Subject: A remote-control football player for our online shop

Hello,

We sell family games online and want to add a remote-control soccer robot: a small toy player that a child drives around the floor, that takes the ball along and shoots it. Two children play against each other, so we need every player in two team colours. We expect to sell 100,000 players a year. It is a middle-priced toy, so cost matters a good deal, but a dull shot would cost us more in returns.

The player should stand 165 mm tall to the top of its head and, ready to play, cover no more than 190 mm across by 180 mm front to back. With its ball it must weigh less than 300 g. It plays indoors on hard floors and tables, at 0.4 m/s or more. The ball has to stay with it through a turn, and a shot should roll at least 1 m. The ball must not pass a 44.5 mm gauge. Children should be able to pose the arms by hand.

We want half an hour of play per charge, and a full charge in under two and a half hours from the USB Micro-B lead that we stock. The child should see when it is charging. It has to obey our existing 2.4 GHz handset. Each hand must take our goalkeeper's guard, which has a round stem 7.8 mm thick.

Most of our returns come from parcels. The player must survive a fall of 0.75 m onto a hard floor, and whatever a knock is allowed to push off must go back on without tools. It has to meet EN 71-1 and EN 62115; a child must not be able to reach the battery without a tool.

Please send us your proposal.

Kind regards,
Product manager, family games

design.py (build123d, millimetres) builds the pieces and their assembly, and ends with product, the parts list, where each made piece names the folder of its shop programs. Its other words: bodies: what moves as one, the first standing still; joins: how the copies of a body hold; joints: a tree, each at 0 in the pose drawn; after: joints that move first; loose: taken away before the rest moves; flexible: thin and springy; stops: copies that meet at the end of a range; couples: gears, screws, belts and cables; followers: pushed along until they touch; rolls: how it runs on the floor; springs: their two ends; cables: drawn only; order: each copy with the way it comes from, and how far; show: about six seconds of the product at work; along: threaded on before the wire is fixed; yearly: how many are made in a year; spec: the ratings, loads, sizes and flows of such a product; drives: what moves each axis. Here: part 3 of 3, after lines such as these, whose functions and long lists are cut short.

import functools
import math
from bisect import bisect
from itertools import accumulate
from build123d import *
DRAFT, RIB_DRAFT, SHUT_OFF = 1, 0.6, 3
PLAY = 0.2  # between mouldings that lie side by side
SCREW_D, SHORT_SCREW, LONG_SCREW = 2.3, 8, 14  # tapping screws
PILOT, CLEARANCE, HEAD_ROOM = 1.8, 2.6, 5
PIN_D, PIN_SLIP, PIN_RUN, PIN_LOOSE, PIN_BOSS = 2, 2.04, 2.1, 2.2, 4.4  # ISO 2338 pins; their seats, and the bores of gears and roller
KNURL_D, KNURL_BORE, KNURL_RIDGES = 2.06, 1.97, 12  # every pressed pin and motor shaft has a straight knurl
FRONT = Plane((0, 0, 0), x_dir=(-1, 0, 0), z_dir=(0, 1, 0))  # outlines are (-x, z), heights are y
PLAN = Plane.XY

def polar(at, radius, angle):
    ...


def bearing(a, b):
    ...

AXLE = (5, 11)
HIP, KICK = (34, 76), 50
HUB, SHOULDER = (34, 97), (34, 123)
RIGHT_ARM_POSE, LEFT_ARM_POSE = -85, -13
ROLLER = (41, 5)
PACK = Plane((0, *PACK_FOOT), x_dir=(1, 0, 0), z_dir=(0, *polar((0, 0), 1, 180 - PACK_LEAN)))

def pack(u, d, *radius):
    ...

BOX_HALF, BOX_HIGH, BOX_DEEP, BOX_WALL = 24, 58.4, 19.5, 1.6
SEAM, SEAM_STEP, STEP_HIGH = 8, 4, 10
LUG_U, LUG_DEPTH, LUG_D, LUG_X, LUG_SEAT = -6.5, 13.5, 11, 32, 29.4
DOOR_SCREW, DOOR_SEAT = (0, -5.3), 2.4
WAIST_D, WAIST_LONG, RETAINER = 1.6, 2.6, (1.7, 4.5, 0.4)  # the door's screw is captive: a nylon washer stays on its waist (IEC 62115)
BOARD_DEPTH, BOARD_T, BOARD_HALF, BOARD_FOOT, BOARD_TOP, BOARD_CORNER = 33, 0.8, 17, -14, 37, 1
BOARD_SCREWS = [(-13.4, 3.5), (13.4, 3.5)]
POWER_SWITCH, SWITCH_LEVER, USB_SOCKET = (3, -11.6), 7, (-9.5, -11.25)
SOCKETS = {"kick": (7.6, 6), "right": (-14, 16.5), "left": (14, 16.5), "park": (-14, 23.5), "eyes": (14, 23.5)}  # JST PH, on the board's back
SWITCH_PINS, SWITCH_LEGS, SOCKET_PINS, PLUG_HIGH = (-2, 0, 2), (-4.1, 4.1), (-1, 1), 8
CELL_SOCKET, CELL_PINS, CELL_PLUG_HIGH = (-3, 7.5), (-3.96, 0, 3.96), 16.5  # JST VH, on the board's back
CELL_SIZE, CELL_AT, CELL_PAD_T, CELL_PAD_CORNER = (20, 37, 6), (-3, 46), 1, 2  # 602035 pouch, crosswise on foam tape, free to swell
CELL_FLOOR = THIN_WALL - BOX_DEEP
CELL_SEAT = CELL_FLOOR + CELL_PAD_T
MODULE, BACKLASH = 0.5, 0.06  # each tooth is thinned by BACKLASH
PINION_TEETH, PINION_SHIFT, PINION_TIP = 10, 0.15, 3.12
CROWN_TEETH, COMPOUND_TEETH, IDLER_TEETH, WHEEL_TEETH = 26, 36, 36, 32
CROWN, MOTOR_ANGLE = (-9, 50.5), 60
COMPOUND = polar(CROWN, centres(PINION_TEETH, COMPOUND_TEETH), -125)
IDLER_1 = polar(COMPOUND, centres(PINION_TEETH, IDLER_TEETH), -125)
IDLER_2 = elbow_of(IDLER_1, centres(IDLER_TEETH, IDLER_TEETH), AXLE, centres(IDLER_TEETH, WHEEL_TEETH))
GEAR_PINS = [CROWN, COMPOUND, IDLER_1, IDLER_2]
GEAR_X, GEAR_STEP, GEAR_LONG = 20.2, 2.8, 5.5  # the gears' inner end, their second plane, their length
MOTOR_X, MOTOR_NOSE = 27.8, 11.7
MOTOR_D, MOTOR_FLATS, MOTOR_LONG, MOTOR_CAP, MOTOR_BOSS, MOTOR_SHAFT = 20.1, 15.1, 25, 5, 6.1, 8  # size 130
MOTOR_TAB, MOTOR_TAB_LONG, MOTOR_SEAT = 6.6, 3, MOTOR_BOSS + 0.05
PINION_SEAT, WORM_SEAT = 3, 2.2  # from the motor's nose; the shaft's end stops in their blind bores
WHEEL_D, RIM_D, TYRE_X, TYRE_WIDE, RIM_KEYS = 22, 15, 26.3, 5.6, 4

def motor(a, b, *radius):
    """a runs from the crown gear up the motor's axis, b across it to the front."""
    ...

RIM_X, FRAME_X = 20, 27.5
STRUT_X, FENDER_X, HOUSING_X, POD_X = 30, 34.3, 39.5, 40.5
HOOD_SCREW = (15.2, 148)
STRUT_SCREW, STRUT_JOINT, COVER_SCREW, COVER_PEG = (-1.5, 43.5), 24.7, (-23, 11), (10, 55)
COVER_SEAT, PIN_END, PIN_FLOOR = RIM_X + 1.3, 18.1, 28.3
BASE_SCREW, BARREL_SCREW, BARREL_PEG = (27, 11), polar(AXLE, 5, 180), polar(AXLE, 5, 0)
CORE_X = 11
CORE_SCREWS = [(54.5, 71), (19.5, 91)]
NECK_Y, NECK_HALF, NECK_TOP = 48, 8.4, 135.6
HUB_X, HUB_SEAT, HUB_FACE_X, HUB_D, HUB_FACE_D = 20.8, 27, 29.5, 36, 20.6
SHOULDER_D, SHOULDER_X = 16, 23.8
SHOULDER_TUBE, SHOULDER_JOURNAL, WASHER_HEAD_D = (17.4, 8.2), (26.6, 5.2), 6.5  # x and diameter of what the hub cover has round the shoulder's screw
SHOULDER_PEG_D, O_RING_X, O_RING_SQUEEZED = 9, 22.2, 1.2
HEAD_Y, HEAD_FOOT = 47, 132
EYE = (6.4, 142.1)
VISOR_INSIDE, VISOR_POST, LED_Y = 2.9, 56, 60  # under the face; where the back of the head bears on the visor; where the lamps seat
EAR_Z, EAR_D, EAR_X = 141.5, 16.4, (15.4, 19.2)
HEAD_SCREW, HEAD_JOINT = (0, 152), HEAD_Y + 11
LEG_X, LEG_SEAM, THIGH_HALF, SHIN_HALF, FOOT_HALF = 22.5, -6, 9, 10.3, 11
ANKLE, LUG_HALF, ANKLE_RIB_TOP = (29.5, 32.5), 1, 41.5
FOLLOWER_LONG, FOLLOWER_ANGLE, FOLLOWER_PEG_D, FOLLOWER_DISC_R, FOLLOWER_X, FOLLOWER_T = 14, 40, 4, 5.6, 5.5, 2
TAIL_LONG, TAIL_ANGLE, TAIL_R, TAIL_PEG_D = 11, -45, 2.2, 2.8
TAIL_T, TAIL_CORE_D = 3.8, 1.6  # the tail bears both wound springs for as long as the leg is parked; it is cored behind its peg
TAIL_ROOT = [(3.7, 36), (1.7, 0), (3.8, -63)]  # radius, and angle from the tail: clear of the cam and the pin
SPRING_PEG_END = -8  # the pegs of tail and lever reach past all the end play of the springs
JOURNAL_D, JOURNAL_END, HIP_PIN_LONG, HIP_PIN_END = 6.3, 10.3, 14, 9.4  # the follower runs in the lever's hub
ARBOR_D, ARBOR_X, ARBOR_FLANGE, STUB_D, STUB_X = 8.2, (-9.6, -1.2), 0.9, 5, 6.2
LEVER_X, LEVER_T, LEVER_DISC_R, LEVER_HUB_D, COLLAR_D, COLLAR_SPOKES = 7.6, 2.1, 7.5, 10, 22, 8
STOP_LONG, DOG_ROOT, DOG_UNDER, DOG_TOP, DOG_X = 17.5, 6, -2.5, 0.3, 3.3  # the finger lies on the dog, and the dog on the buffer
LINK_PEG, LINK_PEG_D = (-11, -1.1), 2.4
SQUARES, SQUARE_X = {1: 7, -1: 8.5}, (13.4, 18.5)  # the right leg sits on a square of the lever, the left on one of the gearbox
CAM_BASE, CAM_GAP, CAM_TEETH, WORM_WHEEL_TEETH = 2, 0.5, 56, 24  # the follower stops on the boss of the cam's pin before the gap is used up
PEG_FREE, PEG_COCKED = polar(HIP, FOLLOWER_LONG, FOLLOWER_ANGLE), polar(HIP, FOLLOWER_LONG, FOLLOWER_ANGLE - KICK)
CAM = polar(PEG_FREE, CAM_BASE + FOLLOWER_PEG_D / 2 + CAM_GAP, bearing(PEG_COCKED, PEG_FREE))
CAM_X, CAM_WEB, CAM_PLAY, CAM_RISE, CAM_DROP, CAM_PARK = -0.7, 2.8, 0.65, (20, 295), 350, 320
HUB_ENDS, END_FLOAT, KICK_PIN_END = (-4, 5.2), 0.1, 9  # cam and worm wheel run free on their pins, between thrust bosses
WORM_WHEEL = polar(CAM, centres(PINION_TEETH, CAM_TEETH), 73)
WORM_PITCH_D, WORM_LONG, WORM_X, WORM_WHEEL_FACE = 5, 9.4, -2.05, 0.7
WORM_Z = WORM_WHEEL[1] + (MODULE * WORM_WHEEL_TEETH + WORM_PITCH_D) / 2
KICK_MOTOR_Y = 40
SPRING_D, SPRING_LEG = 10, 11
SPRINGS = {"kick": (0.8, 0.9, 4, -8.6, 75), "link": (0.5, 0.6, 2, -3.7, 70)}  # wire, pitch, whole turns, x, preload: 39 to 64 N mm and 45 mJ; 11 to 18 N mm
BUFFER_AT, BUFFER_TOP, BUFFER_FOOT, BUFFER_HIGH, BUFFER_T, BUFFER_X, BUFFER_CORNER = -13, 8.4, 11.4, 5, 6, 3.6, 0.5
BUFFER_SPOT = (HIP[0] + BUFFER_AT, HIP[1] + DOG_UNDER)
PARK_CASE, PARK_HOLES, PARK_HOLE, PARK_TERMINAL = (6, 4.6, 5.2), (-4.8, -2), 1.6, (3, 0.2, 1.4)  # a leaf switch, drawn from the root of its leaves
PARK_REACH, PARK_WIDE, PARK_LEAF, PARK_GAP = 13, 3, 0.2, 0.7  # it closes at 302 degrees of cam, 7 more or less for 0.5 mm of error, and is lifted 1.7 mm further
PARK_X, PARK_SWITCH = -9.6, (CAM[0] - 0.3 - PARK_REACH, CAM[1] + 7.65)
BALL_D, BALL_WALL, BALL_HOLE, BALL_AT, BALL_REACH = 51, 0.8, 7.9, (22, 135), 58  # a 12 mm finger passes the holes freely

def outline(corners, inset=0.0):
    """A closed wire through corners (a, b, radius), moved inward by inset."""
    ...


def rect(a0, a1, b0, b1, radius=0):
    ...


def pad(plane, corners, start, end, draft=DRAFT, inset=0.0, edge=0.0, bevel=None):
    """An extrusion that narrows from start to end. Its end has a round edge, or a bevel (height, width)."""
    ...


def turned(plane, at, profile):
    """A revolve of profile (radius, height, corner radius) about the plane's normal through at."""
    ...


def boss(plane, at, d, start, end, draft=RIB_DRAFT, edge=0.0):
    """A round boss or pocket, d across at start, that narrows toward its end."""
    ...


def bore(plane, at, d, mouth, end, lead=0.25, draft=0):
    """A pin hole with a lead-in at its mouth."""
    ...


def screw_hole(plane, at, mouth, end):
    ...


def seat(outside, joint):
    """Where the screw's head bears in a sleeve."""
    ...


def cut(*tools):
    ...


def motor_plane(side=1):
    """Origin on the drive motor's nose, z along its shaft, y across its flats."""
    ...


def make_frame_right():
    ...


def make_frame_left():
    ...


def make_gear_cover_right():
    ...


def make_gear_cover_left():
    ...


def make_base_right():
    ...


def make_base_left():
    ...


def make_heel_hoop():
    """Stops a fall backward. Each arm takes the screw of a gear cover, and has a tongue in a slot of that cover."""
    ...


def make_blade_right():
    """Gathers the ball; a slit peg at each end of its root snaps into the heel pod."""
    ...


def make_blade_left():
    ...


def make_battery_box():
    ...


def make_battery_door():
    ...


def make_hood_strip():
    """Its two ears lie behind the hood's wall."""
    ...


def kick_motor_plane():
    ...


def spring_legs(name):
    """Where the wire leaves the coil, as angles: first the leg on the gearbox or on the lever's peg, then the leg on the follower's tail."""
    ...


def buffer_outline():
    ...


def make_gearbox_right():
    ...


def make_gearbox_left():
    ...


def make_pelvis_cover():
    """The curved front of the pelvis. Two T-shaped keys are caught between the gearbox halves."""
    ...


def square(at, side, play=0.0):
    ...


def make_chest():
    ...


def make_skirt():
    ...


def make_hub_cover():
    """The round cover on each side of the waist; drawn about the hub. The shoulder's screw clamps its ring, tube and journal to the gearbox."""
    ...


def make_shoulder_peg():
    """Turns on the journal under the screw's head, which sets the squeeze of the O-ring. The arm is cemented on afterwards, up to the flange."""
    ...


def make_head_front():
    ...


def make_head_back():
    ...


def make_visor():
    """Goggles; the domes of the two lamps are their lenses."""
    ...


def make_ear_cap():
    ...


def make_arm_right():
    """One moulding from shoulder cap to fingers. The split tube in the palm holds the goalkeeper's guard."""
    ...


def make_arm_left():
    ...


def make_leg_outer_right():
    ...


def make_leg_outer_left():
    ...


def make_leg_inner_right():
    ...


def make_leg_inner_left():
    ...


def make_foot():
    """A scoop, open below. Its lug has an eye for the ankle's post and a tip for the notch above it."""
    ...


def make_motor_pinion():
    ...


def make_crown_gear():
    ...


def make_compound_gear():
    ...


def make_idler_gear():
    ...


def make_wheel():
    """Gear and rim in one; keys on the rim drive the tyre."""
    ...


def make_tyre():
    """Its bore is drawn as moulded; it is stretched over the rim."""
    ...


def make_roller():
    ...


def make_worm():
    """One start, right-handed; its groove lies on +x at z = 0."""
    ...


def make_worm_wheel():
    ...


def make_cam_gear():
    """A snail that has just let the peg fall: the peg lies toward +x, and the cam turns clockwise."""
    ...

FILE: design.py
def make_cam_follower():
    """The arm's peg rides on the cam, the tail takes both springs, and the finger drives the lever."""
    tip, tail = polar((0, 0), FOLLOWER_LONG, FOLLOWER_ANGLE), polar((0, 0), TAIL_LONG, TAIL_ANGLE)
    spread = math.degrees(math.acos((FOLLOWER_DISC_R - FOLLOWER_PEG_D / 2) / FOLLOWER_LONG))
    back = FOLLOWER_X + FOLLOWER_T
    with BuildPart() as follower:
        with BuildSketch(PLAN.offset(FOLLOWER_X)):
            with BuildLine():
                disc = CenterArc((0, 0), FOLLOWER_DISC_R, FOLLOWER_ANGLE + spread, 360 - 2 * spread)
                nose = CenterArc(tip, FOLLOWER_PEG_D / 2, FOLLOWER_ANGLE - spread, 2 * spread)
                Line(disc @ 1, nose @ 0)
                Line(nose @ 1, disc @ 0)
            make_face()
            add(Face(outline([(0, DOG_TOP), (-2, 5), (-9.5, 2.5, 0.8), (-9.5, DOG_TOP, 0.3)])))
        extrude(amount=FOLLOWER_T)
        with BuildSketch(PLAN.offset(back)):
            with BuildLine():
                end = CenterArc(tail, TAIL_R, TAIL_ANGLE - 90, 180)
                Polyline(end @ 1, *(polar((0, 0), r, TAIL_ANGLE + angle) for r, angle in TAIL_ROOT), end @ 0)
            make_face()
        extrude(amount=-TAIL_T)
        add([boss(PLAN, tip, FOLLOWER_PEG_D, FOLLOWER_X, CAM_X + CAM_WEB + CAM_PLAY, draft=0, edge=0.3), boss(PLAN, tail, TAIL_PEG_D + 0.05, -1, SPRING_PEG_END, edge=0.3),
             boss(PLAN, tail, 4.1, FOLLOWER_X + 1, ARBOR_X[1] - 0.7), boss(PLAN, (0, 0), JOURNAL_D, FOLLOWER_X + 1, JOURNAL_END, draft=0, edge=0.3)])
        cut(bore(PLAN, (0, 0), KNURL_BORE, FOLLOWER_X, HIP_PIN_END, lead=0.15), boss(PLAN, tail, TAIL_CORE_D, back + 0.1, back - TAIL_T + 1))
    return follower.part


def make_kick_lever():
    """Its square drives the leg; the peg on its dog takes the link spring."""
    with BuildPart() as lever:
        with BuildSketch(PLAN.offset(LEVER_X)):
            Circle(LEVER_DISC_R)
            add(Face(outline([(0, DOG_UNDER), (-2, 7.2), (-STOP_LONG, 1.2, 1), (-STOP_LONG, DOG_UNDER, 0.5)])))
        extrude(amount=LEVER_T)
        add([pad(PLAN, rect(-STOP_LONG, -DOG_ROOT, DOG_UNDER, DOG_TOP, 0.5), LEVER_X, DOG_X, draft=RIB_DRAFT), boss(PLAN, LINK_PEG, LINK_PEG_D + 0.15, DOG_X + 0.5, SPRING_PEG_END, edge=0.3),
             boss(PLAN, (0, 0), LEVER_HUB_D + 0.05, LEVER_X + 1, SQUARE_X[0], edge=0.3), pad(PLAN, square((0, 0), 1), SQUARE_X[0] - 1, SQUARE_X[1], draft=RIB_DRAFT, edge=0.3).rotate(Axis.Z, KICK)])
        cut(bore(PLAN, (0, 0), JOURNAL_D + PLAY, LEVER_X, JOURNAL_END + PLAY), screw_hole(PLAN, (0, 0), SQUARE_X[1], JOURNAL_END))
    return lever.part


def make_spring_arbor():
    """Pressed home on the hip pin, it carries both springs and keeps them off the cam gear. Its cup runs on a stub of the left half."""
    (end, face), r = ARBOR_X, ARBOR_D / 2
    with BuildPart() as arbor:
        add(turned(PLAN, (0, 0), [(r - 0.1, end, 0.4), (r, face - ARBOR_FLANGE + 0.1), (r + 1.5, face - ARBOR_FLANGE + 0.1), (r + 1.5, face)]))
        cut(bore(PLAN, (0, 0), KNURL_BORE, face, HIP_PIN_END - HIP_PIN_LONG, lead=0.15), bore(PLAN, (0, 0), STUB_D + PLAY, end, 0.4 - STUB_X, lead=0.4, draft=RIB_DRAFT))
    return arbor.part


def spring_turns(name):
    first, last = spring_legs(name)
    return SPRINGS[name][2] + (first - last) / 360


def spring_path(name):
    """The wire's three runs about the hip: leg, left-handed coil, leg."""
    (first, last), pitch = spring_legs(name), SPRINGS[name][1]
    coil = Edge.make_helix(pitch, pitch * spring_turns(name), SPRING_D / 2, lefthand=True).rotate(Axis.Z, first)
    return [Edge.make_line(coil @ 0 + polar((0, 0), SPRING_LEG, first + 90), coil @ 0), coil, Edge.make_line(coil @ 1, coil @ 1 + polar((0, 0), SPRING_LEG, last - 90))]


def torsion_spring(name):
    runs = spring_path(name)
    with BuildPart() as spring:
        with BuildSketch(Plane(runs[0] @ 0, z_dir=runs[0] % 0)):
            Circle(SPRINGS[name][0] / 2)
        sweep(path=Wire(runs), clean=False)
    return spring.part


def make_kick_spring():
    return torsion_spring("kick")


def make_link_spring():
    return torsion_spring("link")


def make_buffer():
    """Rubber, 60 Shore A. The 43 mJ of a kick that misses the ball squeeze it by a quarter, with 75 N."""
    with BuildPart() as buffer:
        with BuildSketch():
            add(Face(outline(buffer_outline())))
        extrude(amount=BUFFER_T)
    return buffer.part


# ================================================================ electrics
def make_main_board():
    with BuildPart() as board:
        with BuildSketch():
            with Locations((0, (BOARD_FOOT + BOARD_TOP) / 2)):
                RectangleRounded(2 * BOARD_HALF, BOARD_TOP - BOARD_FOOT, BOARD_CORNER)
            for d, spots in ((CLEARANCE, BOARD_SCREWS), (0.9, [(POWER_SWITCH[0] + x, POWER_SWITCH[1]) for x in SWITCH_PINS]), (1.5, [(POWER_SWITCH[0] + x, POWER_SWITCH[1]) for x in SWITCH_LEGS]),
                             (0.75, [(x, y + pin) for x, y in SOCKETS.values() for pin in SOCKET_PINS]), (1.7, [(CELL_SOCKET[0] + x, CELL_SOCKET[1]) for x in CELL_PINS])):
                with Locations(*spots):
                    Circle(d / 2, mode=Mode.SUBTRACT)
            for (x, y), long, wide, angle in (((3.5, -1.3), 1.15, 0.5, 90), ((2.5, 1.4), 0.85, 0.55, 0)):  # the legs of the USB Micro-B socket
                with Locations(*((USB_SOCKET[0] + side * x, USB_SOCKET[1] + y) for side in (1, -1))):
                    SlotOverall(long, wide, rotation=angle, mode=Mode.SUBTRACT)
        extrude(amount=BOARD_T)
    return board.part


def make_cell_pad():
    with BuildPart() as tape:
        with BuildSketch():
            RectangleRounded(CELL_SIZE[0] - 2, CELL_SIZE[1] - 9, CELL_PAD_CORNER)
        extrude(amount=CELL_PAD_T)
    return tape.part


# ================================================================ ball
def ball_faces(radius):
    """The pentagons and hexagons of the upper half of a football."""
    tips = [Vector(0, 0, way) for way in (1, -1)] + [Vector(*polar((0, 0), 2, 36 * k), (-1) ** k).normalized() for k in range(10)]
    corners = [(a * 2 + b).normalized() * radius for a in tips for b in tips if 0.4 < a.dot(b) < 0.5]
    middles = tips + [(a + b + c).normalized() for i, a in enumerate(tips) for j, b in enumerate(tips[:i]) for c in tips[:j] if min(a.dot(b), b.dot(c), a.dot(c)) > 0.4]
    faces = []
    for normal in (m for m in middles if m.Z > 0):
        plane = Plane((0, 0, 0), z_dir=normal)
        faces.append(sorted((c for c in corners if c.dot(normal) > 0.9 * radius), key=lambda c: math.atan2(c.dot(plane.y_dir), c.dot(plane.x_dir))))
    return faces


def ball_dome(radius):
    """Those faces, closed by a zigzag rim that runs to the centre."""
    faces = ball_faces(radius)
    edges = [(a, b) for face in faces for a, b in zip(face, face[1:] + face[:1])]
    rim = [[b, a, Vector()] for a, b in edges if (b, a) not in edges]
    return Solid(Shell([Face(Wire.make_polygon(face)) for face in faces + rim])).fix()


def make_ball_half():
    """Three of its six pentagons are open; the two at the rim stand a little back from it."""
    r = BALL_D / 2
    pentagons = [face for face in ball_faces(r) if len(face) == 5]
    with BuildPart() as half:
        add(ball_dome(r))
        cut(ball_dome(r - BALL_WALL / 0.92))
        for face in (pentagons[k] for k in (0, 1, 3)):
            middle = sum(face, Vector()) / 5
            plane = Plane(middle, x_dir=face[0] - middle, z_dir=middle)
            cut(Pos((Vector(0, 0, 1) - plane.z_dir * plane.z_dir.Z) * 0.7) * pad(plane, [(*polar((0, 0), BALL_HOLE, 72 * k), 2) for k in range(5)], 0.5, -2, draft=0))
    return half.part


# ================================================================ bought parts
def make_motor():
    """Size 130; its nose lies on z = 0."""
    with BuildPart() as can:
        for less, top, long in ((0, 0, MOTOR_LONG - MOTOR_CAP), (1, MOTOR_CAP - MOTOR_LONG, MOTOR_CAP)):
            with BuildSketch(PLAN.offset(top)):
                Circle((MOTOR_D - less) / 2)
                Rectangle(MOTOR_D + 1, MOTOR_FLATS - less, mode=Mode.INTERSECT)
            extrude(amount=-long)
        fillet(can.faces().sort_by(Axis.Z)[-1].edges(), 0.9)
        add(bore(PLAN, (0, 0), MOTOR_BOSS, 1.6, -MOTOR_LONG - 1.5, lead=0))
        cut(bore(PLAN, (0, 0), PIN_D + 0.04, 2, -2.6, lead=0))
        with Locations((-MOTOR_TAB, 0, -MOTOR_LONG), (MOTOR_TAB, 0, -MOTOR_LONG)):
            Box(0.4, 2, MOTOR_TAB_LONG, align=(Align.CENTER, Align.CENTER, Align.MAX))
    return can.part


def make_pin(long, start=0.0, *knurls):
    """ISO 2338; with knurls (from, to), a pressed pin or the motor's shaft."""
    with BuildPart() as pin:
        with Locations((0, 0, start)):
            Cylinder(PIN_D / 2, long, align=(Align.CENTER, Align.CENTER, Align.MIN))
        chamfer(pin.edges().filter_by(GeomType.CIRCLE), 0.2)
        for knurl in knurls:
            add(pad(PLAN, [polar((0, 0), KNURL_D / 2 - 0.1 * (k % 2), 180 * k / KNURL_RIDGES + 5) for k in range(2 * KNURL_RIDGES)], *knurl, draft=0))
    return pin.part


def make_screw(long, washer=False, waist=0.0):
    """Pan-head tapping screw with a cross recess; its head may have a washer, and its shank a waist of this length."""
    r = SCREW_D / 2
    neck = [(r, -waist), (WAIST_D / 2, -waist), (WAIST_D / 2, 0)] if waist else [(r, 0)]
    rim = [(WASHER_HEAD_D / 2, 0), (WASHER_HEAD_D / 2, 0.6), (2.2, 0.6)] if washer else [(2.2, 0)]
    with BuildPart() as screw:
        add(turned(PLAN, (0, 0), [(0.25, -long), (r, 1.84 - long), *neck, *rim, (2.2, 1), (1.45, 1.91)]))
        with BuildSketch(Plane.XZ):
            Polygon((-1.35, 2), (-0.35, 0.6), (0.35, 0.6), (1.35, 2), align=None)
        slot = extrude(amount=0.25, both=True, mode=Mode.SUBTRACT)
        cut(slot.rotate(Axis.Z, 90))
    return screw.part


def make_retaining_washer():
    with BuildPart() as washer:
        with BuildSketch():
            Circle(RETAINER[1] / 2)
            Circle(RETAINER[0] / 2, mode=Mode.SUBTRACT)
        extrude(amount=RETAINER[2])
    return washer.part


def make_o_ring():
    with BuildPart() as ring:
        Torus((SHOULDER_PEG_D + 1.5) / 2, 0.75)
    return ring.part


def make_led():
    with BuildPart() as led:
        add(turned(PLAN, (0, 0), [(2.9, 0), (2.9, 1), (2.5, 1), (2.5, 8.6, 2.45)]))
        with Locations((0, 1.27, 0), (0, -1.27, 0)):
            Box(0.5, 0.5, 4, align=(Align.CENTER, Align.CENTER, Align.MAX))
    return led.part


def make_cell():
    """Pouch with its protection board at +y."""
    wide, long, thick = CELL_SIZE
    with BuildPart() as cell:
        with Locations((0, -2.25, thick / 2)):
            Box(wide, long - 4.5, thick)
        fillet(cell.edges().filter_by(Axis.Y), 1.8)
        with Locations((0, long / 2 - 2.25, thick / 2)):
            Box(wide - 1.5, 4.5, 3.6)
    return cell.part


def make_park_switch():
    """The base of a leaf switch; its leaves point to +x."""
    long, high, thick = PARK_CASE
    with BuildPart() as case:
        with Locations((-long / 2 - 0.2, 0, thick / 2)):
            Box(long, high, thick)
        chamfer(case.edges().filter_by(Axis.Z), 0.4)
        with Locations(*((x, 0, thick / 2) for x in PARK_HOLES)):
            Cylinder(PARK_HOLE / 2, thick, mode=Mode.SUBTRACT)
        with Locations((0, 0, thick / 2)):
            Cylinder(0.65, PARK_WIDE + 0.2, mode=Mode.SUBTRACT)
        cut(make_park_terminals())
    return case.part


def make_park_lever():
    with BuildPart() as leaves:
        with Locations((0, 0, PARK_CASE[2] / 2)):
            Cylinder(0.6, PARK_WIDE)
            for way, long in ((-1, PARK_REACH), (1, PARK_REACH - 3)):
                with Locations((long / 2, way * (PARK_GAP + PARK_LEAF) / 2, 0)):
                    Box(long, PARK_LEAF, PARK_WIDE)
    return leaves.part


def make_park_terminals():
    """The tails of the leaves, which run through the base."""
    long, thick, wide = PARK_TERMINAL
    with BuildPart() as tabs:
        with Locations(*((-0.2, y, PARK_CASE[2] / 2) for y in (-1.2, 1.2))):
            Box(PARK_CASE[0] + long, thick, wide, align=(Align.MAX, Align.CENTER, Align.CENTER))
    return tabs.part


def make_power_switch():
    """Right-angle slide switch, 8.6 x 4.4; its lever points to -y."""
    with BuildPart() as case:
        with Locations((0, 0, 2.2)):
            Box(8.6, 4.5, 4.4)
        with Locations((0, -2.25, 2.2)):
            Box(4.2, 2, 1.7, mode=Mode.SUBTRACT)
        with Locations(*((x, 0, -1) for x in SWITCH_PINS)):
            Box(0.6, 0.4, 4)
        with Locations(*((x, 0, -1) for x in SWITCH_LEGS)):
            Box(0.3, 1.1, 4)
    return case.part


def make_power_lever():
    with BuildPart() as lever:
        with Locations((-1, -1.3, 2.2)):
            Box(2, SWITCH_LEVER + 0.95, 1.5, align=(Align.CENTER, Align.MAX, Align.CENTER))
    return lever.part


def make_socket():
    """JST PH, two poles along y; the slot in its wall keys the plug."""
    with BuildPart() as socket:
        add([pad(PLAN, rect(-1.7, 2.8, -2.95, 2.95), 0, 6, draft=0), *(pad(PLAN, rect(-0.25, 0.25, y - 0.25, y + 0.25), -3.4, 0, draft=0) for y in SOCKET_PINS)])
        cut(pad(PLAN, rect(-1.15, 2.25, -2.4, 2.4), 1.5, 7, draft=0), pad(PLAN, rect(-3, -1, -0.6, 0.6), 2.5, 7, draft=0))
    return socket.part


def make_plug():
    with BuildPart() as plug:
        add([pad(PLAN, rect(-1.17, 2.27, -2.42, 2.42), 1.5, 7, draft=0), pad(PLAN, rect(-1.65, -1, -0.5, 0.5), 2.7, 7, draft=0), pad(PLAN, rect(-1.7, 2.8, -2.9, 2.9), 7, PLUG_HIGH, draft=0)])
    return plug.part


def make_cell_socket():
    """JST VH, three poles along x; the plug's latch lies behind its wall."""
    with BuildPart() as socket:
        add([pad(PLAN, rect(-5.9, 5.9, -4.8, 2), 0, 3.2, draft=0), pad(PLAN, rect(-4.7, 4.7, 2, 3.2), 0, 9.4, draft=0), *(pad(PLAN, rect(x - 0.57, x + 0.57, -0.57, 0.57), -3.7, 10.9, draft=0) for x in CELL_PINS)])
    return socket.part


def make_cell_plug():
    with BuildPart() as plug:
        add([pad(PLAN, rect(-5.9, 5.9, -4.6, 1.9), 3.2, CELL_PLUG_HIGH, draft=0), pad(PLAN, rect(-3.5, 3.5, 3.3, 4.5), 5, CELL_PLUG_HIGH, draft=0), pad(PLAN, rect(-3.5, 3.5, 1.9, 3.3), 11, 13, draft=0)])
        cut(*(pad(PLAN, rect(x - 0.55, x + 0.55, -0.55, 0.55), 3, 11.5, draft=0) for x in CELL_PINS))
    return plug.part


# ================================================================ places
SIDES = {"right": 1, "left": -1}
BOARD = PACK.location * Pos(0, 0, -BOARD_DEPTH) * Rot(0, 180, 0)  # its parts face the front
BOARD_BACK = PACK.location * Pos(0, 0, -BOARD_DEPTH)  # its sockets face the door
PLUGS = {name: BOARD_BACK * Pos(-x, y) * Rot(0, 0, 180 * (x < 0)) for name, (x, y) in SOCKETS.items()}
CELL_PLUG = BOARD_BACK * Pos(-CELL_SOCKET[0], CELL_SOCKET[1])
CELL = PACK.location * Pos(*CELL_AT, CELL_FLOOR) * Rot(0, 0, -90)


def on_x(x, at, way=1, angle=0):
    """For a piece whose axis is z: that axis points along x, this way."""
    return Plane((x, *at), x_dir=(0, *polar((0, 0), 1, angle)), z_dir=(way, 0, 0)).location


def on_leg(side):
    return Pos(side * LEG_X, *HIP) * Rot(KICK if side > 0 else 0, 0, 0) * Pos(0, -HIP[0], -HIP[1])


def meshing(angle, at, count, other, other_count):
    """Where a tooth of the gear at other stands, if one of the gear at at stands at angle."""
    line = bearing(at, other)
    return line + 180 + 180 / other_count - (angle - line) * count / other_count


CROWN_PHASE = MOTOR_ANGLE + 180 / CROWN_TEETH
COMPOUND_PHASE = meshing(CROWN_PHASE, CROWN, PINION_TEETH, COMPOUND, COMPOUND_TEETH)
IDLER_1_PHASE = meshing(COMPOUND_PHASE, COMPOUND, PINION_TEETH, IDLER_1, IDLER_TEETH)
IDLER_2_PHASE = meshing(IDLER_1_PHASE, IDLER_1, IDLER_TEETH, IDLER_2, IDLER_TEETH)
WHEEL_PHASE = meshing(IDLER_2_PHASE, IDLER_2, IDLER_TEETH, AXLE, WHEEL_TEETH)
CAM_PHASE = bearing(CAM, PEG_COCKED)
WORM_WHEEL_PHASE = meshing(CAM_PHASE, CAM, CAM_TEETH, WORM_WHEEL, PINION_TEETH)
WORM_PHASE = 180 - 360 * (WORM_WHEEL[0] - KICK_MOTOR_Y - WORM_SEAT) / (math.pi * MODULE) - (90 - WORM_WHEEL_PHASE) * WORM_WHEEL_TEETH
MOTORS = [motor_plane(1).location, motor_plane(-1).location, kick_motor_plane().location]
PARK = on_x(PARK_X, PARK_SWITCH)
BALL_Z = max(c.Z for face in ball_faces(BALL_D / 2) for c in face)

if __name__ == "__main__":
    both = SIDES.values()
    foot, hub_cover, shoulder_peg, ear, ball_half = make_foot(), make_hub_cover(), make_shoulder_peg(), make_ear_cap(), make_ball_half()
    pinion, crown, compound, idler, wheel, tyre = make_motor_pinion(), make_crown_gear(), make_compound_gear(), make_idler_gear(), make_wheel(), make_tyre()
    can, shaft, o_ring, led, socket, plug = make_motor(), make_pin(MOTOR_SHAFT + 2.5, -2.5, (4, 7.5)), make_o_ring(), make_led(), make_socket(), make_plug()
    gear_pin, hinge_pin, axle = make_pin(10), make_pin(16), make_pin(20)
    screw, long_screw, shoulder_screw = make_screw(SHORT_SCREW), make_screw(LONG_SCREW), make_screw(LONG_SCREW, washer=True)
    assembly = Compound(children=[
        Location() * make_frame_right(),  # Frame right-1
        Location() * make_frame_left(),  # Frame left-1
        Location() * make_gear_cover_right(),  # Gear cover right-1
        Location() * make_gear_cover_left(),  # Gear cover left-1
        Location() * make_base_right(),  # Base right-1
        Location() * make_base_left(),  # Base left-1
        Location() * make_heel_hoop(),  # Heel hoop-1
        Location() * make_blade_right(),  # Blade right-1
        Location() * make_blade_left(),  # Blade left-1

        PACK.location * make_battery_box(),  # Battery box-1
        PACK.location * make_battery_door(),  # Battery door-1
        PACK.location * make_hood_strip(),  # Hood strip-1
        Location() * make_gearbox_right(),  # Gearbox right-1
        Location() * make_gearbox_left(),  # Gearbox left-1
        Location() * make_pelvis_cover(),  # Pelvis cover-1
        Location() * make_chest(),  # Chest-1
        Location() * make_skirt(),  # Skirt-1
        *[Pos(0, *HUB) * Rot(0, 0, angle) * hub_cover for angle in (0, 180)],  # Hub cover
        Location() * make_head_front(),  # Head front-1
        Location() * make_head_back(),  # Head back-1
        Location() * make_visor(),  # Visor-1
        *[on_x(0, (HEAD_Y, EAR_Z), side) * ear for side in both],  # Ear cap
        Pos(0, *SHOULDER) * Rot(RIGHT_ARM_POSE, 0, 0) * make_arm_right(),  # Arm right-1
        Pos(0, *SHOULDER) * Rot(LEFT_ARM_POSE, 0, 0) * make_arm_left(),  # Arm left-1
        *[on_x(0, SHOULDER, side) * shoulder_peg for side in both],  # Shoulder peg
        *[on_x(side * (O_RING_X + O_RING_SQUEEZED / 2), SHOULDER) * o_ring for side in both],  # Shoulder O-ring
        on_leg(1) * make_leg_outer_right(),  # Leg outer right-1
        on_leg(1) * make_leg_inner_right(),  # Leg inner right-1
        on_leg(-1) * make_leg_outer_left(),  # Leg outer left-1
        on_leg(-1) * make_leg_inner_left(),  # Leg inner left-1
        *[on_leg(side) * foot for side in both],  # Foot
        *[place * can for place in MOTORS],  # Motor
        *[place * shaft for place in MOTORS],  # Motor shaft
        *[place * Pos(0, 0, PINION_SEAT) * Rot(0, 0, 90) * pinion for place in MOTORS[:2]],  # Motor pinion
        *[on_x(side * GEAR_X, CROWN, side, CROWN_PHASE) * crown for side in both],  # Crown gear
        *[on_x(side * GEAR_X, COMPOUND, side, COMPOUND_PHASE) * compound for side in both],  # Compound gear
        *[on_x(side * GEAR_X, at, side, phase) * idler for at, phase in ((IDLER_1, IDLER_1_PHASE), (IDLER_2, IDLER_2_PHASE)) for side in both],  # Idler gear
        *[on_x(side * GEAR_X, AXLE, side, WHEEL_PHASE) * wheel for side in both],  # Wheel
        *[on_x(side * TYRE_X, AXLE, side, WHEEL_PHASE) * tyre for side in both],  # Tyre
        *[on_x(side * (PIN_END + 0.1), at, side) * gear_pin for side in both for at in GEAR_PINS],  # Gear pin
        *[on_x(side * 16, AXLE, side) * axle for side in both],  # Axle
        on_x(-8, ROLLER) * hinge_pin,  # Hinge pin-1
        on_x(KICK_PIN_END, CAM, -1) * hinge_pin,  # Hinge pin-2
        on_x(KICK_PIN_END, WORM_WHEEL, -1) * hinge_pin,  # Hinge pin-3
        on_x(HIP_PIN_END, HIP, -1) * make_pin(HIP_PIN_LONG, 0, (0.3, 3.1), (10.9, 13.7)),  # Hip pin-1
        on_x(0, ROLLER) * make_roller(),  # Roller-1
        MOTORS[2] * Pos(0, 0, WORM_SEAT) * Rot(0, 0, WORM_PHASE) * make_worm(),  # Worm-1
        on_x(WORM_X, WORM_WHEEL, 1, WORM_WHEEL_PHASE) * make_worm_wheel(),  # Worm wheel-1
        on_x(CAM_X, CAM, 1, CAM_PHASE) * make_cam_gear(),  # Cam gear-1
        on_x(0, HIP) * make_cam_follower(),  # Cam follower-1
        on_x(0, HIP) * make_kick_lever(),  # Kick lever-1
        on_x(0, HIP) * make_spring_arbor(),  # Spring arbor-1
        on_x(SPRINGS["kick"][3], HIP) * make_kick_spring(),  # Kick spring-1
        on_x(SPRINGS["link"][3], HIP) * make_link_spring(),  # Link spring-1
        on_x(BUFFER_X, BUFFER_SPOT) * make_buffer(),  # Buffer-1
        PARK * make_park_switch(),  # Park switch-1
        PARK * make_park_lever(),  # Park switch lever-1
        PARK * make_park_terminals(),  # Park switch terminals-1
        BOARD * make_main_board(),  # Main board-1
        BOARD * Pos(*POWER_SWITCH, BOARD_T) * make_power_switch(),  # Power switch-1
        BOARD * Pos(*POWER_SWITCH, BOARD_T) * make_power_lever(),  # Power switch lever-1
        *[place * socket for place in PLUGS.values()],  # Lead socket
        *[place * plug for place in PLUGS.values()],  # Lead plug
        CELL_PLUG * make_cell_socket(),  # Cell socket-1
        CELL_PLUG * make_cell_plug(),  # Cell plug-1
        CELL * make_cell_pad(),  # Cell pad-1
        CELL * Pos(0, 0, CELL_PAD_T) * make_cell(),  # Cell-1
        *[FRONT.location * Pos(side * EYE[0], EYE[1], LED_Y) * led for side in both],  # Eye LED
        *[Pos(*BALL_AT, BALL_Z) * turn * ball_half for turn in (Location(), Rot(0, 0, 36) * Rot(180, 0, 0))],  # Ball half
        *[on_x(side * RIM_X, BARREL_SCREW, side) * screw for side in both],  # Screw
        *[on_x(side * seat(STRUT_X, STRUT_JOINT), STRUT_SCREW, side) * screw for side in both],  # Screw
        *[on_x(side * COVER_SEAT, COVER_SCREW, side) * screw for side in both],  # Screw
        *[on_leg(side) * on_x(side * seat(-SHIN_HALF, -LUG_HALF), ANKLE, -side) * screw for side in both],  # Screw
        *[on_x(seat(-CORE_X, 0), at, -1) * screw for at in (*CORE_SCREWS, BASE_SCREW)],  # Screw
        on_x(seat(FRAME_X, 0), HOOD_SCREW) * screw,  # Screw
        FRONT.location * Pos(*HEAD_SCREW, seat(0, HEAD_JOINT)) * Rot(180, 0, 0) * screw,  # Screw
        *[BOARD * Pos(*at, BOARD_T) * screw for at in BOARD_SCREWS],  # Screw
        PACK.location * Pos(*DOOR_SCREW, -DOOR_SEAT) * make_screw(SHORT_SCREW, waist=WAIST_LONG),  # Door screw-1
        PACK.location * Pos(*DOOR_SCREW, -SEAM_STEP - RETAINER[2] - 0.1) * make_retaining_washer(),  # Retaining washer-1
        *[on_x(side * SHOULDER_JOURNAL[0], SHOULDER, side) * shoulder_screw for side in both],  # Shoulder screw
        *[on_x(side * LUG_SEAT, pack(LUG_U, LUG_DEPTH), side) * long_screw for side in both],  # Long screw
        *[on_x(side * HUB_SEAT, HUB, side) * long_screw for side in both],  # Long screw
        *[on_x(side * (LEG_X + seat(THIGH_HALF, 0)), HIP, side) * long_screw for side in both],  # Long screw
    ])

# ================================================================ product
BLUE, WHITE, BLACK = "#2f7fdc plastic", "white plastic", "black plastic"
MOULDINGS = {
    ("ABS", BLUE): ["Frame right", "Frame left", "Gear cover right", "Gear cover left", "Skirt", "Hub cover"],
    ("PP", BLUE): ["Heel hoop", "Blade right", "Blade left", "Foot", "Base right", "Base left", "Chest"],  # a tough grade for what takes the knocks
    ("PP", WHITE): ["Ball half"],
    ("ABS", WHITE): ["Battery box", "Battery door", "Hood strip", "Gearbox right", "Gearbox left", "Pelvis cover", "Head front", "Head back", "Ear cap", "Arm right", "Arm left",
                     "Shoulder peg", "Leg outer right", "Leg inner right", "Leg outer left", "Leg inner left"],
    ("acetal (POM)", WHITE): ["Motor pinion", "Crown gear", "Compound gear", "Idler gear", "Roller", "Worm", "Worm wheel", "Cam gear", "Cam follower", "Kick lever", "Spring arbor"],
    ("acetal (POM)", BLUE): ["Wheel"],
    ("TPE", "#2a6fc4 plastic"): ["Tyre"],
    ("PC", "#2a6fc4 plastic"): ["Visor"],
}
MOTOR_130 = "small brushed DC motor 130, 3.7 V, 13000 rpm, shaft knurled, with 100 nF suppressor"
LEAF_SWITCH = "leaf switch, normally open, leaf 13 long, 16 V 0.5 A"
SLIDE_SWITCH = "slide switch SPDT, 8.6 x 4.4, 2 mm travel, lever 7, right angle"
X, MINUS_X, Y, MINUS_Y, Z = (1, 0, 0), (-1, 0, 0), (0, 1, 0), (0, -1, 0), (0, 0, 1)
DOOR_OUT, DOOR_UP, BOARD_OUT = tuple(PACK.z_dir), tuple(PACK.y_dir), tuple(-PACK.z_dir)


def made(name, material, finish, **words):
    return {name: {"folder": name.lower().replace(" ", "_"), "material": material, "finish": finish, **words}}


def hinge(name, x, at, **words):
    return {"name": name, "type": "hinge", "on": "frame", "moves": name, "at": (x, *at), "axis": X, **words}


def put(*copies, way=None, travel=40, **words):
    return {"put": list(copies), **({"from": way, "travel": travel} if way else {}), **words}


def wheel_train(name, n):
    """From the wheel back to the motor: body, copy, place, teeth that drive, teeth that are driven."""
    return [(f"{name} wheel", f"Wheel-{n}", AXLE, None, WHEEL_TEETH), (f"{name} lower idler", f"Idler gear-{n + 2}", IDLER_2, IDLER_TEETH, IDLER_TEETH),
            (f"{name} upper idler", f"Idler gear-{n}", IDLER_1, IDLER_TEETH, IDLER_TEETH), (f"{name} compound", f"Compound gear-{n}", COMPOUND, PINION_TEETH, COMPOUND_TEETH),
            (f"{name} crown", f"Crown gear-{n}", CROWN, PINION_TEETH, CROWN_TEETH)]


def side_of(name, n, side):
    """What belongs to one side: its wheel drive, arm and leg."""
    train, out, inward, shaft = wheel_train(name, n), (side, 0, 0), (-side, 0, 0), motor_plane(side)
    pins = [f"Gear pin-{4 * n - k}" for k in range(4)] + [f"Axle-{n}"]
    return {
        "bodies": {**{body: [copy] for body, copy, *_ in train}, f"{name} wheel": [f"Wheel-{n}", f"Tyre-{n}"],
                   f"{name} rotor": [f"Motor shaft-{n}", f"Motor pinion-{n}"], f"{name} shoulder": [f"Arm {name}-1", f"Shoulder peg-{n}"]},
        "joins": [[f"Tyre-{n}", f"Wheel-{n}", "press"], [f"Motor pinion-{n}", f"Motor shaft-{n}", "press"],
                  [f"Blade {name}-1", f"Frame {name}-1", "snap"], [f"Shoulder peg-{n}", f"Arm {name}-1", "glue"], [f"Eye LED-{n}", "Visor-1", "glue"]],
        "joints": [*(hinge(body, side * (GEAR_X + GEAR_STEP), at) for body, _, at, *_ in train),
                   {"name": f"{name} rotor", "type": "hinge", "on": "frame", "moves": f"{name} rotor", "at": tuple(shaft.origin), "axis": tuple(shaft.z_dir)},
                   hinge(f"{name} shoulder", side * SHOULDER_X, SHOULDER, holds_by=[f"Shoulder O-ring-{n}", f"Shoulder peg-{n}"])],  # no motor: set by hand
        "couples": [*({"follows": fast[0], "drive": slow[0], "ratio": -slow[4] / fast[3], "between": [fast[1], slow[1]]} for slow, fast in zip(train, train[1:])),
                    {"follows": f"{name} rotor", "drive": f"{name} crown", "ratio": -side * CROWN_TEETH / PINION_TEETH, "between": [f"Motor pinion-{n}", f"Crown gear-{n}"]}],
        "order": [
            {"group": f"{name} motor", "steps": [put(f"Motor-{n}", f"Motor shaft-{n}"), put(f"Motor pinion-{n}", way=tuple(shaft.z_dir), travel=10)]},
            {"group": f"{name} wheel", "steps": [put(f"Wheel-{n}"), put(f"Tyre-{n}", way=out, travel=10)]},
            {"group": f"{name} cover", "steps": [put(f"Gear cover {name}-1"), put(f"Base {name}-1", way=inward), put(f"Screw-{n}", way=out)]},
            {"group": f"{name} drive", "steps": [
                put(f"Frame {name}-1"), put(*pins, way=inward, travel=50),
                *(put(copy, way=inward, travel=50) for copy in (f"@{name} motor", f"@{name} wheel", f"Idler gear-{n + 2}", f"Idler gear-{n}", f"Crown gear-{n}", f"Compound gear-{n}", f"@{name} cover")),
                put(f"Screw-{n + 2}", way=out)]},
            {"group": f"{name} leg", "steps": [put(f"Leg outer {name}-1"), put(f"Foot-{n}", way=inward), put(f"Leg inner {name}-1", way=inward), put(f"Screw-{n + 6}", way=inward)]}],
        "last": [put(copy, way=out) for copy in (f"Hub cover-{n}", f"Long screw-{n + 2}", f"Shoulder O-ring-{n}", f"Shoulder peg-{n}", f"Shoulder screw-{n}", f"Arm {name}-1", f"Blade {name}-1")],
    }


def wire(d, finish, *stops):
    return {"d": d, "finish": finish, "through": [["frame", at, way] for at, way in stops]}


def lead(socket, pole, d, *stops):
    """A wire from one pole of a plug, through stops (point, direction)."""
    top = Plane(PLUGS[socket] * Pos(0, 0, PLUG_HIGH))
    return wire(d, "red plastic" if pole > 0 else BLACK, (tuple(top.origin + PACK.y_dir * pole), DOOR_OUT), *stops)


def cell_wire(k, finish):
    """Plus, thermistor and minus, 22 AWG."""
    (x, u), end = CELL_AT, CELL_SIZE[1] / 2
    return wire(1.3, finish, (tuple((CELL_PLUG * Pos(CELL_PINS[1 + k], 0, CELL_PLUG_HIGH)).position), DOOR_OUT), ((-CELL_SOCKET[0] + 2 * k, *pack(16, 4)), DOOR_UP),
                ((11 + 1.6 * k, *pack(31 - k, 3.6)), tuple(PACK.y_dir + Vector(0.8, 0, 0))), ((20.5, *pack(u - 3 + 2 * k, 9.5)), tuple(PACK.y_dir - PACK.z_dir)), ((x + end, *pack(u + 2 * k, -CELL_SEAT - CELL_SIZE[2] / 2)), MINUS_X))


def leads(pole):
    """One of the two wires of each pair. Each runs round the board's edge and loops up in the battery box, so that its plug reaches out of the door."""
    tab, gap = MOTOR_NOSE + MOTOR_LONG + MOTOR_TAB_LONG, pole * 0.6
    wires = [
        lead("kick", pole, 0.9, ((-7.6, *pack(12, 6 + gap)), DOOR_UP), ((-7 + gap, *pack(20, 20)), BOARD_OUT), ((-6 + gap, *pack(33, 26)), DOOR_UP),
             ((WORM_X, 6, WORM_Z + pole * MOTOR_TAB), Y), ((WORM_X, KICK_MOTOR_Y - MOTOR_LONG - MOTOR_TAB_LONG, WORM_Z + pole * MOTOR_TAB), Y)),
        lead("park", pole, 0.7, ((10, *pack(24 + gap, 9)), MINUS_X), ((5, *pack(26 + gap, 20)), BOARD_OUT), ((2 + gap, *pack(35, 28)), DOOR_UP), ((-4.5 + gap, *pack(40.5, 35)), BOARD_OUT),
             ((-6 + gap, 15, 101.6), (0, 1, -0.4)), (tuple((PARK * Pos(-PARK_CASE[0] - 2.5, pole * 1.2, PARK_CASE[2] / 2)).position), Y)),
    ]
    for name, side in SIDES.items():
        out, x = (side, 0, 0), 1.4 + side * 0.4 + pole * 0.8
        wires += [
            lead(name, pole, 0.9, ((side * (16.5 + gap), *pack(20.5, 6.5 + gap)), DOOR_UP), ((side * 18.2, *pack(25 + gap, 19)), BOARD_OUT), ((side * 18.2, *pack(25 + gap, 36)), BOARD_OUT),
                 ((side * 21, *motor(tab + 0.4, 1 + gap)), out), ((side * (MOTOR_X - 1), *motor(tab - 0.4, pole * MOTOR_TAB)), out)),
            lead("eyes", pole, 0.6, ((-12.5, *pack(27, 9 + gap)), DOOR_UP), ((-11 + gap, *pack(30.5, 20)), BOARD_OUT), ((-10 + gap, *pack(39, 24.5)), DOOR_UP), ((-6, 3.5, 116 + gap), (1, 0, 1)),
                 ((x, 9.6, 122.9), (0, 1, 0.2)), ((x, 18, 125.5), Y), ((x, 40, 125.8), Y), ((side * 3.5, NECK_Y - 2 - gap, NECK_TOP - 2), Z), ((side * EYE[0], LED_Y - 4, EYE[1] + pole * 1.27), Y)),
        ]
    return wires


def spring(name, first):
    tips = [tuple((on_x(SPRINGS[name][3], HIP) * Pos(tip)).position) for tip in (spring_path(name)[0] @ 0, spring_path(name)[2] @ 1)]
    return {"copy": f"{name.capitalize()} spring-1", "from": [first, tips[0]], "to": ["hip", tips[1]]}


def tapping(start, long):
    return [{"male": True, "d": SCREW_D, "pitch": -1.035, "from": [0, 0, -start], "to": [0, 0, -long]}]


RIGHT, LEFT = (side_of(name, n, side) for n, (name, side) in enumerate(SIDES.items(), 1))
LEADS = range(1, len(SOCKETS) + 1)
PARK_ROOT, SLIDER = tuple((PARK * Pos(0, 0, PARK_CASE[2] / 2)).position), tuple((BOARD * Pos(*POWER_SWITCH, BOARD_T + 2.2)).position)

product = {
    "name": "Remote-control toy soccer robot",
    "yearly": 100000,
    "pieces": {
        **{name: words for (material, finish), names in MOULDINGS.items() for piece in names for name, words in made(piece, material, finish).items()},
        **made("Buffer", "rubber", "black rubber"),
        **made("Kick spring", "spring steel", "steel", flexible=True),
        **made("Link spring", "spring steel", "steel", flexible=True),
        **made("Cell pad", "foam", "black"),
        **made("Main board", "FR4", "green"),
        "Motor": {"bought": MOTOR_130, "material": "steel", "finish": "zinc steel", "grams": 16.6},
        "Motor shaft": {"bought": MOTOR_130, "material": "steel", "finish": "steel", "grams": 0.27},
        "Cell": {"bought": "lithium pouch cell 602035, 3.7 V, 0.4 Ah, 15 C, with 6 A protection board and 10k thermistor", "material": "cell in aluminium foil", "finish": "aluminium", "grams": 8.5},
        "Park switch": {"bought": LEAF_SWITCH, "material": "pom", "finish": BLACK, "grams": 0.17},
        "Park switch terminals": {"bought": LEAF_SWITCH, "material": "phosphor bronze", "finish": "silver-plated", "grams": 0.04},
        "Park switch lever": {"bought": LEAF_SWITCH, "material": "phosphor bronze", "finish": "silver-plated", "grams": 0.12},
        "Power switch": {"bought": SLIDE_SWITCH, "material": "zinc steel", "finish": "zinc steel", "grams": 0.37},
        "Power switch lever": {"bought": SLIDE_SWITCH, "material": "pom", "finish": BLACK, "grams": 0.05},
        "Lead socket": {"bought": "JST PH header B2B-PH-K, 2 poles, 2 A", "material": "PA6", "finish": WHITE, "grams": 0.1},
        "Lead plug": {"bought": "JST PH plug PHR-2, 2 poles, 2 A", "material": "PA6", "finish": WHITE, "grams": 0.1},
        "Cell socket": {"bought": "JST VH header B3P-VH, 3 poles, 10 A", "material": "PA6", "finish": WHITE, "grams": 0.8},
        "Cell plug": {"bought": "JST VH plug VHR-3N, 3 poles, 10 A", "material": "PA6", "finish": WHITE, "grams": 1},
        "Eye LED": {"bought": "LED 5", "finish": WHITE},
        "Shoulder O-ring": {"bought": f"ORING {SHOULDER_PEG_D}x1.5"},
        "Gear pin": {"bought": "ISO2338 2x10"},
        "Hinge pin": {"bought": "ISO2338 2x16"},
        "Axle": {"bought": "ISO2338 2x20"},
        "Hip pin": {"bought": "pin 2 x 14, straight knurl 3 long at both ends", "material": "steel", "finish": "steel", "grams": 0.34},
        "Screw": {"bought": f"TAPPING {SCREW_D}x{SHORT_SCREW}"},
        "Long screw": {"bought": f"TAPPING {SCREW_D}x{LONG_SCREW}"},
        "Shoulder screw": {"bought": f"washer-head tapping screw {SCREW_D} x {LONG_SCREW}", "material": "steel", "finish": "zinc steel", "grams": 0.6, "threads": tapping(0, LONG_SCREW)},
        "Door screw": {"bought": f"captive tapping screw {SCREW_D} x {SHORT_SCREW}, waisted", "material": "steel", "finish": "zinc steel", "grams": 0.33, "threads": tapping(WAIST_LONG, SHORT_SCREW)},
        "Retaining washer": {"bought": "nylon retaining washer 1.7 x 4.5 x 0.4", "material": "PA6", "finish": WHITE, "grams": 0.01, "flexible": True},
    },
    "bodies": {
        "frame": ["Frame right-1"], **RIGHT["bodies"], **LEFT["bodies"], "roller": ["Roller-1"],
        "kick rotor": ["Motor shaft-3", "Worm-1"], "worm wheel": ["Worm wheel-1"], "cam": ["Cam gear-1"], "hip": ["Cam follower-1", "Hip pin-1", "Spring arbor-1"],
        "leg": ["Kick lever-1", "Leg outer right-1", "Leg inner right-1", "Foot-1", "Screw-7", "Long screw-5"],
        "park switch": ["Park switch lever-1"], "power switch": ["Power switch lever-1"], "ball": ["Ball half-1", "Ball half-2"],
    },
    "joins": [
        *RIGHT["joins"], *LEFT["joins"], ["Hip pin-1", "Cam follower-1", "press"], ["Hip pin-1", "Spring arbor-1", "press"], ["Worm-1", "Motor shaft-3", "press"],
        ["Power switch-1", "Main board-1", "solder"], ["Cell socket-1", "Main board-1", "solder"], *([f"Lead socket-{n}", "Main board-1", "solder"] for n in LEADS),
        ["Cell plug-1", "Cell socket-1", "press"], *([f"Lead plug-{n}", f"Lead socket-{n}", "press"] for n in LEADS),  # they push in past a detent and pull out by hand
        ["Cell pad-1", "Battery box-1", "glue"], ["Cell-1", "Cell pad-1", "glue"],  # double-sided tape, from which the cell peels off
        ["Ball half-1", "Ball half-2", "weld"],
    ],
    "joints": [
        *RIGHT["joints"], *LEFT["joints"], hinge("roller", 0, ROLLER), hinge("cam", CAM_X, CAM, axis=MINUS_X), hinge("worm wheel", WORM_X, WORM_WHEEL),
        {"name": "kick rotor", "type": "hinge", "on": "frame", "moves": "kick rotor", "at": tuple(kick_motor_plane().origin), "axis": Y},
        hinge("hip", FOLLOWER_X, HIP, range=[-KICK - 3, 0]),  # a hand can push the leg past cocked, until its foot meets the frame
        hinge("leg", LEVER_X, HIP, on="hip", range=[0, KICK], after={"cam": CAM_PARK}),  # or pull the cocked leg forward, against the link spring
        {"name": "park switch", "type": "hinge", "on": "frame", "moves": "park switch", "at": PARK_ROOT, "axis": X, "range": [0, 15]},
        {"name": "power switch", "type": "slide", "on": "frame", "moves": "power switch", "at": SLIDER, "axis": MINUS_X, "range": [0, 2]},
        {"name": "ball", "type": "slide", "on": "frame", "moves": "ball", "at": (*BALL_AT, BALL_Z), "axis": Y, "range": [-BALL_REACH, 250], "loose": True, "after": {"cam": CAM_PARK}},
    ],
    "stops": [{"joint": "hip", "at": 0, "between": ["Kick lever-1", "Buffer-1"]}, {"joint": "leg", "at": 0, "between": ["Kick lever-1", "Cam follower-1"]}],
    "couples": [
        *RIGHT["couples"], *LEFT["couples"],
        {"follows": "worm wheel", "drive": "cam", "ratio": CAM_TEETH / PINION_TEETH, "between": ["Worm wheel-1", "Cam gear-1"]},
        {"follows": "kick rotor", "drive": "worm wheel", "ratio": WORM_WHEEL_TEETH, "between": ["Worm-1", "Worm wheel-1"]},
    ],
    "followers": [{"joint": "hip", "between": ["Cam follower-1", "Cam gear-1"], "toward": 1}, {"joint": "park switch", "between": ["Park switch lever-1", "Cam gear-1"], "toward": -1}],
    "springs": [spring("kick", "frame"), spring("link", "leg")],
    "rolls": {"along": Y, "wheels": [["right wheel", "Tyre-1"], ["left wheel", "Tyre-2"], ["roller", "Roller-1"]]},
    "drives": [
        *({"joint": f"{name} wheel", "by": [f"Motor-{n}", f"Motor shaft-{n}"], "rated": 0.0137, "peak": 0.06, "speed": 2400} for n, name in enumerate(SIDES, 1)),
        {"joint": "cam", "by": ["Motor-3", "Motor shaft-3"], "rated": 0.037, "peak": 0.16, "speed": 480},
    ],
    # +BATT: the cell, 3.7 V, 0.75 A in the mean and 5 A at the peak (6 A allowed), by J1 (10 A) and the resettable fuse F1, which holds 2 A against 1.45 A at full load.
    # U4 charges it with 0.25 A from VBUS, 5 V, at the USB socket, between 5 and 45 degrees by the cell's thermistor; the eyes glow while it does.
    # VM: +BATT behind Q2, which the power switch works; off, or with the USB lead in, it cuts all drives. It feeds the three bridges and the regulator.
    # +3V3: U5, 40 mA, for the controller U1, the radio U2 and the park switch.
    # Right, left and kick motor: the bridges U3, U6 and U7, good for 1.8 A against 1.65 A at stall, by J2, J3 and J4 (2 A).
    # Each motor has a resettable fuse of its own, F2 to F4, which holds 0.6 A (0.48 A rated) and trips from 1.2 A when the motor is blocked.
    # Park switch: an input of U1, by J5. It closes just after the cam's dwell begins; U7 then brakes the motor, with 40 degrees of dwell left.
    # Eyes: 8 mA from +BATT, switched by Q3 or by U4, by J6. No wire crosses a joint. The controller's program is not part of this design.
    "cables": [*leads(1), *leads(-1), cell_wire(1, "red plastic"), cell_wire(0, WHITE), cell_wire(-1, BLACK)],
    # Motors, park switch and lamps come with their leads on. The lamps' lead is laid through the open neck before the gearbox is shut.
    # All leads are fed through the window of the battery box as the halves come together, and are plugged in last, through the door.
    "order": [
        *RIGHT["order"], *LEFT["order"],
        {"group": "kick motor", "steps": [put("Motor-3", "Motor shaft-3"), put("Worm-1", way=Y, travel=15)]},
        {"group": "follower", "steps": [put("Cam follower-1"), put("Hip pin-1", way=MINUS_X)]},
        {"group": "face", "steps": [put("Head front-1"), put("Visor-1", way=MINUS_Y), put("Eye LED-1", "Eye LED-2", way=MINUS_Y)]},
        {"group": "torso", "steps": [
            put("Gearbox right-1"), put("Hinge pin-2", "Hinge pin-3", way=MINUS_X),
            *(put(copy, way=MINUS_X) for copy in ("Buffer-1", "Kick lever-1", "@follower", "Cam gear-1", "@kick motor", "Worm wheel-1", "Spring arbor-1")),
            put("Link spring-1", way=MINUS_X), put("Kick spring-1", way=MINUS_X),  # each is wound behind its peg or anchor in the open half
            put("Park switch-1", "Park switch lever-1", "Park switch terminals-1", way=MINUS_X), put("Pelvis cover-1", way=MINUS_X),
            put("Gearbox left-1", way=MINUS_X), put("Screw-9", "Screw-10", way=MINUS_X),
            put("@face", way=Y), put("Ear cap-1", "Ear cap-2", way=MINUS_Y), put("Head back-1", way=MINUS_Y), put("Screw-13", way=MINUS_Y)]},
        {"group": "board", "steps": [put("Main board-1"), put("Power switch-1", "Power switch lever-1", way=BOARD_OUT), put("Cell socket-1", *(f"Lead socket-{n}" for n in LEADS), way=DOOR_OUT)]},
        {"group": "backpack", "steps": [put("Battery box-1"), put("@board", way=BOARD_OUT), put("Screw-14", "Screw-15", way=BOARD_OUT)]},
        {"group": "ball", "steps": [put("Ball half-2"), put("Ball half-1", way=Z)]},
        put("@left drive"),
        *(put(copy, way=X, travel=90) for copy in ("Hinge pin-1", "Roller-1", "Heel hoop-1", "@backpack", "Hood strip-1", "@torso", "@right drive")),
        put("Screw-5", "Screw-12", "Long screw-1", way=X), put("Screw-6", "Screw-11", "Long screw-2", way=MINUS_X),
        put("@right leg", way=X), put("Long screw-5", way=X), put("@left leg", way=MINUS_X), put("Long screw-6", way=MINUS_X),
        put("Skirt-1", way=Y, travel=60), put("Chest-1", way=Y, travel=60),
        put(*(f"Lead plug-{n}" for n in LEADS), way=DOOR_OUT), *(put(copy, way=DOOR_OUT) for copy in ("Cell pad-1", "Cell-1", "Cell plug-1", "Retaining washer-1")),
        put("Battery door-1", turn={"at": (0, *pack(BOX_HIGH, 0)), "axis": X, "angle": -8}, path=[tuple(PACK.y_dir * -3), tuple(PACK.z_dir * 30)]), put("Door screw-1", way=DOOR_OUT),
        *RIGHT["last"], *LEFT["last"], put("@ball", way=Y),
    ],
    "show": [
        {"light": True, "seconds": 0.3},
        {"move": {"cam": CAM_PARK, "right shoulder": 50, "left shoulder": -25}, "seconds": 1.2},
        {"move": {"roll": BALL_REACH, "ball": -BALL_REACH}, "seconds": 0.7, "steady": True},
        {"move": {"roll": 200, "right shoulder": 110, "left shoulder": -60}, "seconds": 1.6},
        {"move": {"cam": CAM_DROP}, "seconds": 0.1, "steady": True},
        {"move": {"cam": 360, "ball": 0}, "seconds": 0.1, "steady": True},
        {"move": {"ball": 250, "right shoulder": 0, "left shoulder": 0}, "seconds": 0.9},
        {"move": {"roll": 120, "right shoulder": 220, "left shoulder": 150}, "seconds": 1.2},
    ],
    "spec": {"size": [None, None, 165], "grams": 220 + 8, "volts": 3.7, "watts": 2.6, "run_hours": 0.5},
}
